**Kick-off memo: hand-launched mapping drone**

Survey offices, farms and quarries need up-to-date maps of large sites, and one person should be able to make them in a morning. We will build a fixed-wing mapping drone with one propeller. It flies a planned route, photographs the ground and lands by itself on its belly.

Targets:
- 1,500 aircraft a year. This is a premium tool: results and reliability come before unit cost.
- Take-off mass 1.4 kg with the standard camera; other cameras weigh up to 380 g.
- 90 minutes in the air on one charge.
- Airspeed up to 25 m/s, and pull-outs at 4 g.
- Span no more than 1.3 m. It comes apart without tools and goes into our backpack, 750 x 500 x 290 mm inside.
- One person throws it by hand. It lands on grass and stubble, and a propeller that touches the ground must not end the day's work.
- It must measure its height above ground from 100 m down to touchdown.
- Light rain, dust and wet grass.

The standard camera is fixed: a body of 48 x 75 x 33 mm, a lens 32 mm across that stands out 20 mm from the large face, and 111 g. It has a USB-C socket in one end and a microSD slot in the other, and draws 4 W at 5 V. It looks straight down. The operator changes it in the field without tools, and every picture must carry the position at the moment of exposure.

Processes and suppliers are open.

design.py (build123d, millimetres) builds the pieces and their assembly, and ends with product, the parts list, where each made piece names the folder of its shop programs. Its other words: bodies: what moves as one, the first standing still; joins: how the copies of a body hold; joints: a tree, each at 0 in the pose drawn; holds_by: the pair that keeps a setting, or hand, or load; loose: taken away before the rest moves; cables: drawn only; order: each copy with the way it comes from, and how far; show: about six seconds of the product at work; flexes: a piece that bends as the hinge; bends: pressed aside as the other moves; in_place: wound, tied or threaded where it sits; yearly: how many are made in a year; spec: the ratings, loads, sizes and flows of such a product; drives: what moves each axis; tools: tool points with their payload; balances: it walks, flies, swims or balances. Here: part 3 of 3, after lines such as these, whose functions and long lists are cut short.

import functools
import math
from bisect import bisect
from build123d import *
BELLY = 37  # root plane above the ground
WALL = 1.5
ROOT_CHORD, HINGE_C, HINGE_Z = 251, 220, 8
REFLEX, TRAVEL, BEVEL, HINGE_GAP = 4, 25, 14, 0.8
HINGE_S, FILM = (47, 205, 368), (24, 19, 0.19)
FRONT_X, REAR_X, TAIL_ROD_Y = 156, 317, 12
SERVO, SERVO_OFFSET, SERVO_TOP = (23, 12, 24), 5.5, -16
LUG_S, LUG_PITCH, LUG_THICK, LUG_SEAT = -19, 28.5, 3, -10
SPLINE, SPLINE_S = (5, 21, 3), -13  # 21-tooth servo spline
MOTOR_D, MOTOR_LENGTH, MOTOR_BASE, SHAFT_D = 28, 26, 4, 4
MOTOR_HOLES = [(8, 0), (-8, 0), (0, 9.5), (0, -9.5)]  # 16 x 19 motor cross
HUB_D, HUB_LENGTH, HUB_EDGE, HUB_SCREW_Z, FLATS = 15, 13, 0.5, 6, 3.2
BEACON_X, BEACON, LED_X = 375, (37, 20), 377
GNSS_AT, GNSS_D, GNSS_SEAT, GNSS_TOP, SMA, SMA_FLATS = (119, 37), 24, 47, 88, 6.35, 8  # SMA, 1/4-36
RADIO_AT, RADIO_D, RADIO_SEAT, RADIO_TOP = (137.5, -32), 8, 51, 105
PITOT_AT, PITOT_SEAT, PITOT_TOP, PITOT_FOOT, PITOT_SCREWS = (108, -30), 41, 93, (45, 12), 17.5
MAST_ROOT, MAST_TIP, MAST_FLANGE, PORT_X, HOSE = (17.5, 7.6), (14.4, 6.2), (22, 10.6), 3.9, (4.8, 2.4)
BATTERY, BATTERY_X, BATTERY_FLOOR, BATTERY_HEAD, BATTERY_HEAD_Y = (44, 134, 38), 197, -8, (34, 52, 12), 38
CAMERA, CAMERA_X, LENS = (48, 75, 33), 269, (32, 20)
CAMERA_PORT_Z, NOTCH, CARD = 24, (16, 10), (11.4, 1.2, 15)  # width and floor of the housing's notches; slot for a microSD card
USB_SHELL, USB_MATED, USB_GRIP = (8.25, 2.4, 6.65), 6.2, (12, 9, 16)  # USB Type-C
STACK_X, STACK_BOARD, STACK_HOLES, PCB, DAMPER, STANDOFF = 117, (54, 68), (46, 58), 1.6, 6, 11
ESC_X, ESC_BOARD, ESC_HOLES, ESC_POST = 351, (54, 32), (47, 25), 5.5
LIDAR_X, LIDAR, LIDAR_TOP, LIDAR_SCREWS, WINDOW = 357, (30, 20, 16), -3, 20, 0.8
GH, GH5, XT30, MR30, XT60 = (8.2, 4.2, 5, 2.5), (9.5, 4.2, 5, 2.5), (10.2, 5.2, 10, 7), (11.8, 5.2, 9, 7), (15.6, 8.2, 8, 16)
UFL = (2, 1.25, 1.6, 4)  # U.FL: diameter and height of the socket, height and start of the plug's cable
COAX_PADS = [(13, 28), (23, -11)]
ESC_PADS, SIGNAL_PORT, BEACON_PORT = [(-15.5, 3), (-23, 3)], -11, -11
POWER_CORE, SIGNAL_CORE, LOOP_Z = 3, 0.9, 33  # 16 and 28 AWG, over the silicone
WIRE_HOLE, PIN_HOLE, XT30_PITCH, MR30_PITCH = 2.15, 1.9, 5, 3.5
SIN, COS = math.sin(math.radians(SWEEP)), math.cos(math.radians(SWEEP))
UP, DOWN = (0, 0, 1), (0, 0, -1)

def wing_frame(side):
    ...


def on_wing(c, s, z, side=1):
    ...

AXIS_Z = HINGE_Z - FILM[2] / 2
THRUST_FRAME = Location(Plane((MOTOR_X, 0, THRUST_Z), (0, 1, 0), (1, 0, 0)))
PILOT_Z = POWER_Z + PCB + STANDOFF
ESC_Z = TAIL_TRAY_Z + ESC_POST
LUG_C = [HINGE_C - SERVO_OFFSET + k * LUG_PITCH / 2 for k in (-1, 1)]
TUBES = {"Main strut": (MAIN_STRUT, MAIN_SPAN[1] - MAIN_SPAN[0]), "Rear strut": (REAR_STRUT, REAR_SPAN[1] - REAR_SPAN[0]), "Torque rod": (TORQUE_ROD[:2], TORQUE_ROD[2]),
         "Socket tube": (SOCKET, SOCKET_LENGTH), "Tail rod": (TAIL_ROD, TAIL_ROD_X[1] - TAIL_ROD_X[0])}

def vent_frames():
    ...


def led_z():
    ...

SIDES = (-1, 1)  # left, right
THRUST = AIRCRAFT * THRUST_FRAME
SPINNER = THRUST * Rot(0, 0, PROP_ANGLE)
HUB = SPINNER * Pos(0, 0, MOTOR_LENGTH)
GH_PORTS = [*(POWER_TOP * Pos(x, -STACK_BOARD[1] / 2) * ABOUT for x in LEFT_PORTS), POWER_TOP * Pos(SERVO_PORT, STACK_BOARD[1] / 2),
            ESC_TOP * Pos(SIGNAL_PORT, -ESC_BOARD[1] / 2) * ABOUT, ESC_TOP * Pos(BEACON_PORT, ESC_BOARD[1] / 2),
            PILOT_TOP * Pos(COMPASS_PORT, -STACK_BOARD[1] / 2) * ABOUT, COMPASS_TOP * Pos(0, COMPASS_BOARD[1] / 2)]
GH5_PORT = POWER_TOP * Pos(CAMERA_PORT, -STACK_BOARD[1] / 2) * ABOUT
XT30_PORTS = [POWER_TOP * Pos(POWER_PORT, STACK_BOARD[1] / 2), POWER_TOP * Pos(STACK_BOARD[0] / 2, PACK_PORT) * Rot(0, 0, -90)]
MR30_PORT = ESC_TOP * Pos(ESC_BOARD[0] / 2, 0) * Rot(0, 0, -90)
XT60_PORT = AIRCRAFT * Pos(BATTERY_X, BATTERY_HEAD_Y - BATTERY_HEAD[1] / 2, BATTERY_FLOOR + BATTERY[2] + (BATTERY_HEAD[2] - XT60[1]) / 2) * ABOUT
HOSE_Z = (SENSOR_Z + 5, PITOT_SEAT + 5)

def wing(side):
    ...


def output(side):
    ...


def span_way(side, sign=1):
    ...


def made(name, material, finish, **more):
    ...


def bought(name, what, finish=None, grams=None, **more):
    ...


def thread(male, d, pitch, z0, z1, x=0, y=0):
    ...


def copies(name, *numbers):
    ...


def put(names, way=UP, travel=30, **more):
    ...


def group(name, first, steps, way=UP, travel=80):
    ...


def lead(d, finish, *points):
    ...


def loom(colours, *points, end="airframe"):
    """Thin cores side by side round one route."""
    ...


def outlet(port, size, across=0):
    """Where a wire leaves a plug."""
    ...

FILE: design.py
def down_the_trench(start, y, z, end=300):
    return [start, (start.X, y, start.Z), (FRONT_X - 12, y, z), (end, y, z)]


def servo_lead(port, lane, side):
    end = on_wing(LUG_C[0] + 8, SERVO_TOP - SERVO[2] + 4, AXIS_Z - SERVO[1] / 2, side)
    return loom(("red", "orange", "yellow", "black"), *down_the_trench(outlet(port, GH), side * lane, -20, 290), (308, end.Y, -13), (end.X, end.Y, -13), end)


def battery_lead(k, finish):
    """Rises in a free loop from the power board, which floats, and passes through the notch over the pack."""
    start, end = outlet(XT60_PORT, XT60, k * 3.6), outlet(XT30_PORTS[1], XT30, -k * XT30_PITCH / 2)
    rise = end.X + 3.3 * POWER_CORE
    return lead(POWER_CORE, finish, start, (start.X, end.Y, start.Z), (rise, end.Y, start.Z), (rise, end.Y, end.Z), end)


def camera_lead():
    """Lies in a loop beside the bay, long enough to lift the camera out and unplug it."""
    end = Vector(CAMERA_X, USB_MATED - CAMERA[1] / 2 - USB_SHELL[2] - USB_GRIP[1] / 2, CAMERA_PORT_Z + 4 - USB_GRIP[2])
    return loom(("red", "white", "green", "grey", "black"), *down_the_trench(outlet(GH5_PORT, GH5), -43, -19, 230), (242, -72, -8), (302, -70, -6), (298, end.Y, -6), (end.X, end.Y, -6), end, end="camera")


def compass_lead():
    start, end = (outlet(port, GH) for port in GH_PORTS[6:])
    return loom(("red", "blue", "yellow", "black"), start, (start.X, -56, start.Z), (146, -80, 10), (200, -84, 10), (end.X, -90, end.Z), end)


def controller_lead(pad, across, lane, finish):
    x = ESC_X + pad[0]
    return lead(POWER_CORE, finish, *down_the_trench(outlet(XT30_PORTS[0], XT30, across), lane, -16.5, 286), (308, lane, -9), (x, lane, -9), (x, pad[1], -9), (x, pad[1], ESC_Z))


def phase_lead(k):
    start, end = outlet(MR30_PORT, MR30, -MR30_PITCH * k), (THRUST_FRAME * vent_frames()[1] * Pos(3.1 * k, 0, MOTOR_BASE)).position
    return lead(POWER_CORE, "black rubber", start, start + (8, 0, 0), end - (20, 0, 0), end)


def coax(start, loop, pad):
    """With a loop over the autopilot, long enough to plug it in while the upper body lies beside."""
    end = Vector(STACK_X + pad[0] - UFL[3], pad[1], PILOT_Z + PCB + UFL[2])
    return lead(1.1, "grey rubber", start, *((x, y, LOOP_Z) for x, y in (start[:2], *loop, (loop[-1][0], end.Y), (end.X - 22, end.Y))), end - (5, 0, 0), end)


FOAM, DARK, BLACK, YELLOW = "#4a4b4f plastic", "#45464a plastic", "#1c1c1e plastic", "#f7c423 plastic"
HANDS = (("Left", -1, 1), ("Right", 1, 2))  # name, side, copy number
SERVO_NAME = "digital micro servo 6 V 1 A, metal gearbox 280:1, ball-raced output, magnetic position sensor, tapped lugs"
MOTOR_NAME = "brushless outrunner motor 28 x 26, 12N14P, 950 rpm/V, 14.4 V 300 W"
AFT, FORE = (1, 0, 0), (-1, 0, 0)
SIGNAL_END, BEACON_END = outlet(GH_PORTS[4], GH), outlet(GH_PORTS[5], GH)


def elevon_joins(hand, n):
    films = copies("Hinge film", *range(3 * n - 2, 3 * n + 1))
    return [*([f"{hand} wing-1", piece, "glue"] for piece in (f"Main strut-{n}", f"Rear strut-{n}", f"{hand} wing panel-1", f"Wing clip-{n}", f"{hand} fin-1", *films)),
            *([f"{hand} elevon-1", piece, "glue"] for piece in (f"Torque rod-{n}", f"{hand} horn-1", films[1])),
            [f"{hand} horn-1", f"Torque rod-{n}", "glue"], [f"Wing clip-{n}", f"{hand} root plate-1", "snap"],
            *([f"{hand} wing panel-1", strut, "glue"] for strut in (f"Main strut-{n}", f"Rear strut-{n}")),
            *([f"Socket tube-{n}", piece, "glue"] for piece in ("Front joiner-1", f"{hand} root plate-1", "Lower body-1")),
            *([f"{hand} root plate-1", piece, "glue"] for piece in ("Rear joiner-1", "Lower body-1")), *([f"Tail rod-{n}", piece, "glue"] for piece in ("Tail tray-1", "Lower body-1")),
            [f"Pitot hose-{n}", "Pressure sensor-1", "press"], [f"Pitot hose-{n}", "Pitot mast-1", "press"],
            [f"Bearing outer ring-{n}", "Motor stator-1", "press"]]


def root_steps(hand, side, n):
    inboard, outboard = span_way(side, -1), span_way(side)
    return group(f"{hand} root", f"{hand} root plate-1", [put([f"Servo case-{n}", f"Servo output-{n}"], inboard), put(copies("Servo screw", 2 * n - 1, 2 * n), outboard),
                                                       put(f"Coupling-{n}", outboard), put(f"Coupling screw-{n}", outboard)], outboard, 70)


def wing_steps(hand, side, n):
    over = list((wing_frame(side) * Pos(0, 0, 1)).position - wing_frame(side).position)
    under = [-v for v in over]
    elevon = group(f"{hand} elevon", f"{hand} elevon-1", [put(f"Torque rod-{n}", under), put(f"{hand} horn-1", span_way(side, -1), 40)], (COS, -side * SIN, 0), 40)
    return group(f"{hand} wing", f"{hand} wing-1", [put([f"Main strut-{n}", f"Rear strut-{n}"], under), put(f"{hand} wing panel-1", under), put(f"Wing clip-{n}", over),
                                                  put(f"{hand} fin-1", over), *elevon, put(copies("Hinge film", *range(3 * n - 2, 3 * n + 1)), over, 10)], span_way(side), 100)


def radial(side):
    return list((HUB * Pos(0, side, 0)).position - HUB.position)


product = {
    "name": "Fixed-wing mapping drone",
    "yearly": 1500,
    "pieces": {
        **made("Lower body", "foam", FOAM), **made("Upper body", "foam", FOAM),
        **{k: v for hand, _, _ in HANDS for name in ("wing", "wing panel", "fin", "elevon") for k, v in made(f"{hand} {name}", "foam", FOAM).items()},
        **made("Belly skin", "PP", BLACK),
        **made("Left root plate", "PA6", YELLOW), **made("Right root plate", "PA6", YELLOW),
        **made("Left horn", "PA6", BLACK), **made("Right horn", "PA6", BLACK),
        **made("Hinge film", "PET", "#303134 plastic", flexible=True), **made("Wing clip", "PA6", BLACK), **made("Coupling", "acetal (POM)", BLACK),
        **made("Front joiner", "aluminium 6061-T6", "aluminium"), **made("Rear joiner", "aluminium 6061-T6", "aluminium"),
        **made("Avionics tray", "PA6-GF30", BLACK), **made("Tail tray", "PA6-GF30", BLACK), **made("Motor collar", "PA6-GF30", BLACK),
        **made("Propeller hub", "aluminium 6061-T6", "black anodised", threads=[{"male": False, "d": 3, "pitch": 0.5, "from": [0, k * HUB_D / 2, HUB_SCREW_Z], "to": [0, k * SHAFT_D / 2, HUB_SCREW_Z]} for k in SIDES]),
        **made("Propeller", "PA6-GF30", "#b4b6b6 plastic"),  # each is balanced on a cone like the hub's
        **made("Deck", "ASA", DARK), **made("Battery cover", "ASA", DARK), **made("Camera cover", "ASA", DARK), **made("Camera housing", "ASA", BLACK),
        **made("Pitot mast", "PC", "#cfe0f2 plastic"), **made("Pitot foot", "ASA", DARK), **made("Beacon cap", "ASA", BLACK),
        **made("Antenna cap", "PET", YELLOW), **made("Lidar window", "PC", "clear"),
        **made("Power board", "FR4", "green plastic"), **made("Autopilot board", "FR4", "green plastic"), **made("Motor controller", "FR4", "green plastic"),
        **made("Compass board", "FR4", "green plastic"),
        **{k: v for name, ((d, bore), length) in TUBES.items()
           for k, v in bought(name, f"{'roll-wrapped' if name == 'Socket tube' else 'pultruded'} carbon tube {d} x {bore} x {length:.0f}", BLACK,
                              round(0.00155 * math.pi / 4 * (d * d - bore * bore) * length, 1), material="carbon fibre").items()},

        **bought("Servo case", SERVO_NAME, "#27407a plastic", 17, threads=[thread(False, 2, 0.4, LUG_S, LUG_S - LUG_THICK, c - HINGE_C) for c in LUG_C]),
        **bought("Servo output", SERVO_NAME, "brass", 1, threads=[thread(False, 2, 0.4, SPLINE_S + SPLINE[2], SERVO_TOP)]),
        **bought("Motor stator", MOTOR_NAME, "copper", 30, threads=[thread(False, 3, 0.5, 0, MOTOR_BASE, x, y) for x, y in MOTOR_HOLES]),
        **bought("Motor rotor", MOTOR_NAME, "blackened steel", 26),
        **bought("Bearing outer ring", "BEARING 684"), **bought("Bearing inner ring", "BEARING 684"), **bought("Shaft clip", "DIN6799 3.2"),
        **bought("Inner band", "propeller rubber ring 20 x 1.8", "black rubber", 0.3, material="rubber EPDM"),
        **bought("Outer band", "propeller rubber ring 21 x 1.8", "black rubber", 0.3, material="rubber EPDM"),
        **bought("Battery", "lithium-ion pack 4S2P of 18650 cells, 14.4 V 7000 mAh 20 A, 25 A peak, with protection and thermistor", BLACK, 430),
        **bought("Camera", "mapping camera 20 MP with microSD slot and USB-C socket, 5 V 4 W", BLACK, 111),
        **bought("Lidar", "laser rangefinder 120 m, 5 V 0.6 W", BLACK, 14, threads=[thread(False, 2, 0.4, 0, -6, k * LIDAR_SCREWS / 2) for k in SIDES]),
        **bought("GNSS antenna", "active helical GNSS antenna, SMA", BLACK, 17, threads=[thread(False, SMA, 0.706, 0, 7.5)]),
        **bought("Antenna jack", "SMA bulkhead jack with U.FL pigtail", "brass", 3, threads=[thread(True, SMA, 0.706, WALL + 6.5, 0)]),
        **bought("Radio antenna", "rubber stub antenna 2.4 GHz, M5 stud, with U.FL pigtail", BLACK, 4, threads=[thread(True, 5, 0.8, 0, -6)]), **bought("Antenna nut", "ISO4035 M5"),
        **bought("Beacon lamp", "LED 5", "white plastic", 0.3),
        **bought("Pressure sensor", "differential pressure sensor 1.5 kPa, 3.3 V, I2C, on a pin header", BLACK, 1),
        **bought("Pitot hose", "silicone hose 4.8 x 2.4", "white rubber", 0.2, material="silicone"),
        **bought("Signal socket", "JST GH connector, 4 poles", "white plastic", 0.2), **bought("Signal plug", "JST GH connector, 4 poles", "white plastic", 0.1),
        **bought("Payload socket", "JST GH connector, 5 poles", "white plastic", 0.2), **bought("Payload plug", "JST GH connector, 5 poles", "white plastic", 0.1),
        **bought("Coax socket", "U.FL coaxial connector", "brass", 0.02), **bought("Coax plug", "U.FL coaxial connector", "brass", 0.05),
        **bought("Power socket", "XT30 connector, 30 A peak", YELLOW, 1.5), **bought("Power plug", "XT30 connector, 30 A peak", YELLOW, 1),
        **bought("Motor socket", "MR30 connector, 3 poles, 30 A peak", YELLOW, 1.8), **bought("Motor plug", "MR30 connector, 3 poles, 30 A peak", YELLOW, 1.4),
        **bought("Battery plug", "XT60 plug, 60 A peak", YELLOW, 4), **bought("Camera plug", "right-angle USB-C plug with its 22k pull-up", BLACK, 2),
        **bought("Stack socket", "board-to-board connector 2 x 8, pitch 2.54", BLACK, 1), **bought("Stack header", "board-to-board connector 2 x 8, pitch 2.54", BLACK, 0.8),
        **bought("Damper", "rubber-metal mount 7 x 6, two M3 studs", "black rubber", 0.9, threads=[thread(True, 3, 0.5, 0, -4), thread(True, 3, 0.5, DAMPER, DAMPER + 6)]),
        **bought("Standoff", "aluminium hexagon standoff M3 x 11", "aluminium", 0.4, threads=[thread(False, 3, 0.5, 0, STANDOFF)]),
        **bought("Tray insert", "INSERT M3x4"), **bought("Stack screw", "ISO7045 M3x6"),
        **bought("Cover magnet", "MAGNET 5x2"), **bought("Body magnet", "MAGNET 5x2"), **bought("Camera magnet", "MAGNET 6x3"), **bought("Bay magnet", "MAGNET 6x3"),
        **bought("Body screw", "TAPPING 2.2x9.5"), **bought("Body washer", "large nylon washer 2.7 x 8 x 0.8", "white plastic", 0.04, material="PA6"), **bought("Camera screw", "TAPPING 2.9x9.5"),
        **bought("Collar screw", "TAPPING 2.2x9.5"), **bought("Controller screw", "TAPPING 2.2x6.5"), **bought("Pitot screw", "TAPPING 2.2x6.5", "blackened steel", 0.3),
        # The machine screws and the antenna's nut are set with thread-locking compound, which no join lists
        **bought("Coupling screw", "ISO7045 M2x6"), **bought("Servo screw", "ISO7045 M2x12"), **bought("Lidar screw", "ISO7045 M2x12"), **bought("Motor screw", "ISO4762 M3x6"),
        **bought("Hub screw", "ISO4762 M3x10", "blackened steel", 1),
    },
    "bodies": {
        # The wings pull off along their struts and the pack lifts out, both by hand; here they count with the airframe
        "airframe": ["Lower body-1"],
        **{f"{hand.lower()} elevon": [f"{hand} elevon-1", f"{hand} horn-1", f"Torque rod-{n}", f"Coupling-{n}", f"Coupling screw-{n}", f"Servo output-{n}"] for hand, _, n in HANDS},
        "propeller": ["Motor rotor-1", *copies("Bearing inner ring", 1, 2), "Shaft clip-1", "Propeller hub-1", *copies("Hub screw", 1, 2), "Propeller-1", "Inner band-1", "Outer band-1"],
        "battery cover": ["Battery cover-1", *copies("Cover magnet", 1, 2, 3, 4)],
        "camera": ["Camera cover-1", "Camera housing-1", "Camera-1", "Camera plug-1", *copies("Camera screw", 1, 2, 3, 4), *copies("Camera magnet", 1, 2, 3, 4)],
    },
    "joins": [
        # Frame and root plates are bonded in a jig. Foam is primed for its glue, and the skin is fused to it hot. The hoses are pushed on barbs and into bores, and come off again
        *(join for hand, _, n in HANDS for join in elevon_joins(hand, n)),
        ["Belly skin-1", "Lower body-1", "weld"], ["Lidar window-1", "Lidar-1", "glue"], ["Compass board-1", "Lower body-1", "glue"],
        ["Avionics tray-1", "Front joiner-1", "glue"], ["Avionics tray-1", "Lower body-1", "glue"], ["Tail tray-1", "Rear joiner-1", "glue"],
        ["Deck-1", "Upper body-1", "glue"], ["Beacon cap-1", "Upper body-1", "glue"], ["Beacon lamp-1", "Beacon cap-1", "glue"], ["Antenna cap-1", "GNSS antenna-1", "glue"],
        ["Antenna jack-1", "Deck-1", "glue"],
        *([f"Tray insert-{n}", "Avionics tray-1", "press"] for n in range(1, 5)),  # knurled and set hot
        *([f"{magnet_name}-{n}", holder, "glue"] for n in range(1, 5)
          for magnet_name, holder in (("Body magnet", "Upper body-1"), ("Bay magnet", "Upper body-1"), ("Cover magnet", "Battery cover-1"), ("Camera magnet", "Camera cover-1"))),
        *([f"Signal socket-{n}", f"{host}-1", "solder"] for n, host in enumerate((*["Power board"] * 4, *["Motor controller"] * 2, "Autopilot board", "Compass board"), 1)),
        *([piece, "Power board-1", "solder"] for piece in ("Power socket-1", "Power socket-2", "Payload socket-1", "Stack socket-1")), ["Motor socket-1", "Motor controller-1", "solder"],
        *([piece, "Autopilot board-1", "solder"] for piece in ("Stack header-1", "Pressure sensor-1", "Coax socket-1", "Coax socket-2")),
        # The plugs hold by their contacts, and the cover's ribs keep the pack down
        ["Battery plug-1", "Battery-1", "press"], ["Camera plug-1", "Camera-1", "press"], ["Battery-1", "Lower body-1", "rests"],
        *([ring_copy, "Motor rotor-1", "press"] for ring_copy in copies("Bearing inner ring", 1, 2)), ["Shaft clip-1", "Motor rotor-1", "snap"],
        # The bands are closed rings, stretched over the boss and hooked under the screws' heads
        *([loop, screw, "tie"] for loop in ("Inner band-1", "Outer band-1") for screw in copies("Hub screw", 1, 2)), ["Inner band-1", "Propeller-1", "tie"],
    ],
    "joints": [
        {"name": "propeller", "type": "hinge", "on": "airframe", "moves": "propeller", "at": list(THRUST.position), "axis": AFT},
        *({"name": f"{hand.lower()} elevon", "type": "hinge", "on": "airframe", "moves": f"{hand.lower()} elevon", "at": list((output(side) * Pos(0, 0, HINGE_S[1])).position),
           "axis": span_way(side, side), "range": [-TRAVEL, TRAVEL], "flexes": f"Hinge film-{3 * n - 1}"} for hand, side, n in HANDS),
        {"name": "battery cover", "type": "slide", "on": "airframe", "moves": "battery cover", "at": [BATTERY_X, 0, BELLY + 50], "axis": UP, "range": [0, 60], "loose": True,
         "holds_by": ["Cover magnet-1", "Body magnet-1"]},
        {"name": "camera", "type": "slide", "on": "airframe", "moves": "camera", "at": [CAMERA_X, 0, BELLY + 40], "axis": UP, "range": [0, 90], "loose": True,
         "holds_by": ["Camera magnet-1", "Bay magnet-1"]},
    ],
    # The inner and outer films are bonded to wing and elevon like the middle one, and bend with it
    "bends": [[f"Hinge film-{k}", f"{hand} elevon-1"] for hand, _, n in HANDS for k in (3 * n - 2, 3 * n)],
    "drives": [
        {"joint": "propeller", "by": ["Motor stator-1", "Motor rotor-1"], "rated": 0.14, "peak": 0.21, "speed": 75000, "brake": False},
        *({"joint": f"{hand.lower()} elevon", "by": [f"Servo case-{n}", f"Servo output-{n}"], "rated": 0.15, "peak": 0.4, "speed": 500, "brake": False} for hand, _, n in HANDS),
    ],
    "tools": [{"on": "Camera housing-1", "at": [CAMERA_X, 0, BELLY], "payload_kg": 0.38}],
    "balances": True,
    # Rails. Pack, 14.4 V (16.8 full), 22 A peak: XT60 plug, 16 AWG pair and XT30 to the power board, through its shunt, a second XT30 and pair to the motor controller.
    # On all three XT plugs the red core is plus, on the square side; at both XT30 sockets that is pin 2.
    # Four step-down converters on the power board, each behind its own fuse: flight logic 3.8 V 0.5 A, payload 5 V 1 A, and 6 V 1 A for each servo.
    # Camera, LiDAR and each servo have a resettable fuse. 3.3 V 0.5 A: regulator on the autopilot board, fed with 3.8 V by the stack connector, 0.25 W at most.
    # Motor: six-switch bridge on the motor controller, MR30 and three phase wires; braked and reversed by the bridge, sensed by back-EMF; a thermistor cuts its power back from 90 C.
    # Servos with their position sensors: their rails and a timer output each, signal plugs 3 and 4. LiDAR: payload rail and serial port, plug 1. Compass: 3.3 V and I2C, plugs 7 and 8.
    # Camera: payload rail, USB and exposure mark, payload plug. Over USB the autopilot triggers it, writes geotags and log to its card, and reads new firmware from that card.
    # The pull-up in the camera's plug signals the USB Type-C step of 1.5 A, the lowest that lets the camera draw its 0.8 A.
    # Motor controller: its own 12 V and 3.3 V regulators; throttle and telemetry, plugs 2 and 5. Beacon: switched by that controller, plug 6.
    # GNSS receiver, and radio with its amplifier, on the autopilot board: a coaxial pigtail each. Pitot: two sleeves on the pressure sensor; the status lamp on the board shines up the mast.
    # There is no stop button: the bridge's drivers stay off without throttle pulses, and pulling the XT60 plug isolates everything.
    "cables": [
        battery_lead(-1, "red rubber"), battery_lead(1, "black rubber"),
        controller_lead(ESC_PADS[0], XT30_PITCH / 2, 53.8, "red rubber"), controller_lead(ESC_PADS[1], -XT30_PITCH / 2, 50.5, "black rubber"),
        *(phase_lead(k) for k in (-1, 0, 1)),
        *servo_lead(GH_PORTS[2], 54, -1), *servo_lead(GH_PORTS[3], 43, 1), *camera_lead(), *compass_lead(),
        *loom(("red", "blue", "green", "black"), *down_the_trench(outlet(GH_PORTS[0], GH), -46.5, -19, 290), (308, -42, -11), (LIDAR_X - 10, -26, -11), (LIDAR_X - 10, -LIDAR[1] / 2, -11)),
        *loom(("black", "white", "yellow", "black"), *down_the_trench(outlet(GH_PORTS[1], GH), -50, -19, 290), (310, -47, -8), (SIGNAL_END.X, -27, -7), (SIGNAL_END.X, -27, SIGNAL_END.Z), SIGNAL_END),
        *loom(("red", "black"), BEACON_END, BEACON_END + (0, 9, 0), (328, 26, 24), (328, -16, 24), (356, -16, 24), (362, 0, 19), (LED_X, 0, 19), (LED_X, 0, led_z() - 4)),
        coax((*GNSS_AT, GNSS_SEAT - WALL - 6), [(150, GNSS_AT[1]), (150, 10), (82, 10)], COAX_PADS[0]),
        coax((*RADIO_AT, RADIO_SEAT - 6), [(150, -26), (150, 2), (82, 2)], COAX_PADS[1]),
    ],
    "order": [
        {"put": ["Belly skin-1"]}, put("Lower body-1", UP, 60),
        *group("compass", "Compass board-1", [put("Signal socket-8", UP, 10)], UP, 40), put("Signal plug-8", (0, 1, 0), 6),
        *group("front frame", "Front joiner-1", [put(f"Socket tube-{n}", span_way(side), 50) for _, side, n in HANDS]), put("Rear joiner-1", UP, 60),
        *(step for hand in HANDS for step in root_steps(*hand)),
        *group("tail", "Tail tray-1", [
            put(copies("Tail rod", 1, 2), DOWN), put("Lidar-1", DOWN), put("Lidar window-1", DOWN, 10), put(copies("Lidar screw", 1, 2)),
            *group("controller", "Motor controller-1", [put([*copies("Signal socket", 5, 6), "Motor socket-1"], UP, 10)], UP, 20), put(copies("Controller screw", 1, 2, 3, 4))]),
        *group("motor", "Motor stator-1", [
            # a tube backs the rear inner ring while the shaft goes in; the front bearing follows, pressed on both rings at once
            put(["Bearing outer ring-2", "Bearing inner ring-2"], AFT, 10), put("Motor rotor-1", AFT, 40), put(["Bearing outer ring-1", "Bearing inner ring-1"], FORE, 10),
            put("Shaft clip-1", list(SPINNER.position - (SPINNER * Pos(1, 0, 0)).position), 20), put("Motor collar-1", FORE, 30), put(copies("Motor screw", 1, 2, 3, 4), FORE)], AFT, 40),
        put("Collar screw-1"), put("Motor plug-1", AFT, 10), put("Signal plug-5", (0, -1, 0), 6),
        *group("autopilot stack", "Avionics tray-1", [
            put(copies("Tray insert", 1, 2, 3, 4), UP, 10), put(copies("Damper", 1, 2, 3, 4), UP, 10),
            *group("power board", "Power board-1", [put([*copies("Signal socket", 1, 2, 3, 4), *copies("Power socket", 1, 2), "Payload socket-1", "Stack socket-1"], UP, 10)], UP, 20),
            put(copies("Standoff", 1, 2, 3, 4), UP, 15),
            *group("autopilot", "Autopilot board-1", [put("Stack header-1", DOWN, 10), put(["Pressure sensor-1", "Signal socket-7", *copies("Coax socket", 1, 2)], UP, 10)], UP, 20),
            put(copies("Stack screw", 1, 2, 3, 4))]),
        put([*copies("Signal plug", 1, 2, 3, 7), "Payload plug-1"], (0, -1, 0), 6), put(["Signal plug-4", "Power plug-1"], (0, 1, 0), 10), put("Power plug-2", AFT, 10),
        {"group": "upper body", "steps": [
            {"put": ["Upper body-1"]}, put([*copies("Body magnet", 1, 2, 3, 4), *copies("Bay magnet", 1, 2, 3, 4)], UP, 15), *group("beacon", "Beacon cap-1", [put("Beacon lamp-1", DOWN, 12)], UP, 20),
            *group("deck", "Deck-1", [put("Antenna jack-1", DOWN, 12), put("GNSS antenna-1"), put("Antenna cap-1", UP, 10), put("Radio antenna-1"), put("Antenna nut-1", DOWN, 10)], UP, 30)]},
        # the finished upper body lies beside the lower one while its three leads are plugged in
        put(copies("Coax plug", 1, 2), UP, 10), put("Signal plug-6", (0, 1, 0), 6), put("@upper body", UP, 90),
        put(copies("Body washer", 1, 2, 3, 4), UP, 60), put(copies("Body screw", 1, 2, 3, 4), UP, 70),
        *group("pitot", "Pitot mast-1", [put(copies("Pitot hose", 1, 2), DOWN, 10)], UP, 30), put("Pitot foot-1", UP, 60), put(copies("Pitot screw", 1, 2)),
        put("Propeller hub-1", AFT, 20), *(put(f"Hub screw-{n}", radial(side), 12) for _, side, n in HANDS), put("Propeller-1", AFT, 20),
        {"put": ["Inner band-1"], "in_place": "wound"}, {"put": ["Outer band-1"], "in_place": "wound"},  # stretched on
        *(step for hand in HANDS for step in wing_steps(*hand)),
        put("Battery-1", UP, 80), put("Battery plug-1", (0, -1, 0), 10),
        *group("battery cover", "Battery cover-1", [put(copies("Cover magnet", 1, 2, 3, 4), DOWN, 10)], UP, 30),
        *group("camera", "Camera housing-1", [put("Camera-1", UP, 60), *group("camera cover", "Camera cover-1", [put(copies("Camera magnet", 1, 2, 3, 4), DOWN, 10)], UP, 20),
                                              put(copies("Camera screw", 1, 2, 3, 4)), put("Camera plug-1", (0, -1, 0), 10)]),
    ],
    "show": [
        {"move": {"camera": 80}, "seconds": 0.8}, {"move": {"camera": 0}, "seconds": 0.8},
        {"move": {"left elevon": TRAVEL, "right elevon": TRAVEL}, "seconds": 0.6},
        {"move": {"left elevon": -TRAVEL, "right elevon": -TRAVEL, "propeller": 720}, "seconds": 1, "steady": True},
        {"move": {"left elevon": 20, "right elevon": -20, "propeller": 1800}, "seconds": 1, "steady": True},
        {"move": {"left elevon": -20, "right elevon": 20, "propeller": 2880}, "seconds": 1, "steady": True},
        {"move": {"left elevon": 0, "right elevon": 0, "propeller": 3600}, "seconds": 0.8, "steady": True},
    ],
    "spec": {
        "size": [712, 1160, None],
        "grams": 1400,
        "volts": 14.4, "watts": 50, "run_hours": 1.5,  # mean draw in cruise
        # a pull-out at 4 g, full thrust, and the drives at their peak
        "loads": [*({"on": f"{hand} wing-1", "newtons": 20, "way": UP, "at": list((wing(side) * Pos(95, side * 220, 0)).position)} for hand, side, _ in HANDS),
                  {"on": "Propeller-1", "newtons": 11, "way": FORE}, {"joint": "propeller", "newton_metres": 0.21},
                  *({"joint": f"{hand.lower()} elevon", "newton_metres": 0.4} for hand, _, _ in HANDS)],
        "flows": [{"of": "air", "bar": 0.015, "bore": 1, "in": [PITOT_AT[0] - PORT_X - 2.5, PITOT_AT[1], BELLY + PITOT_TOP - 6], "out": [PITOT_AT[0] - PORT_X, PITOT_AT[1], BELLY + HOSE_Z[0]]}],
    },
}
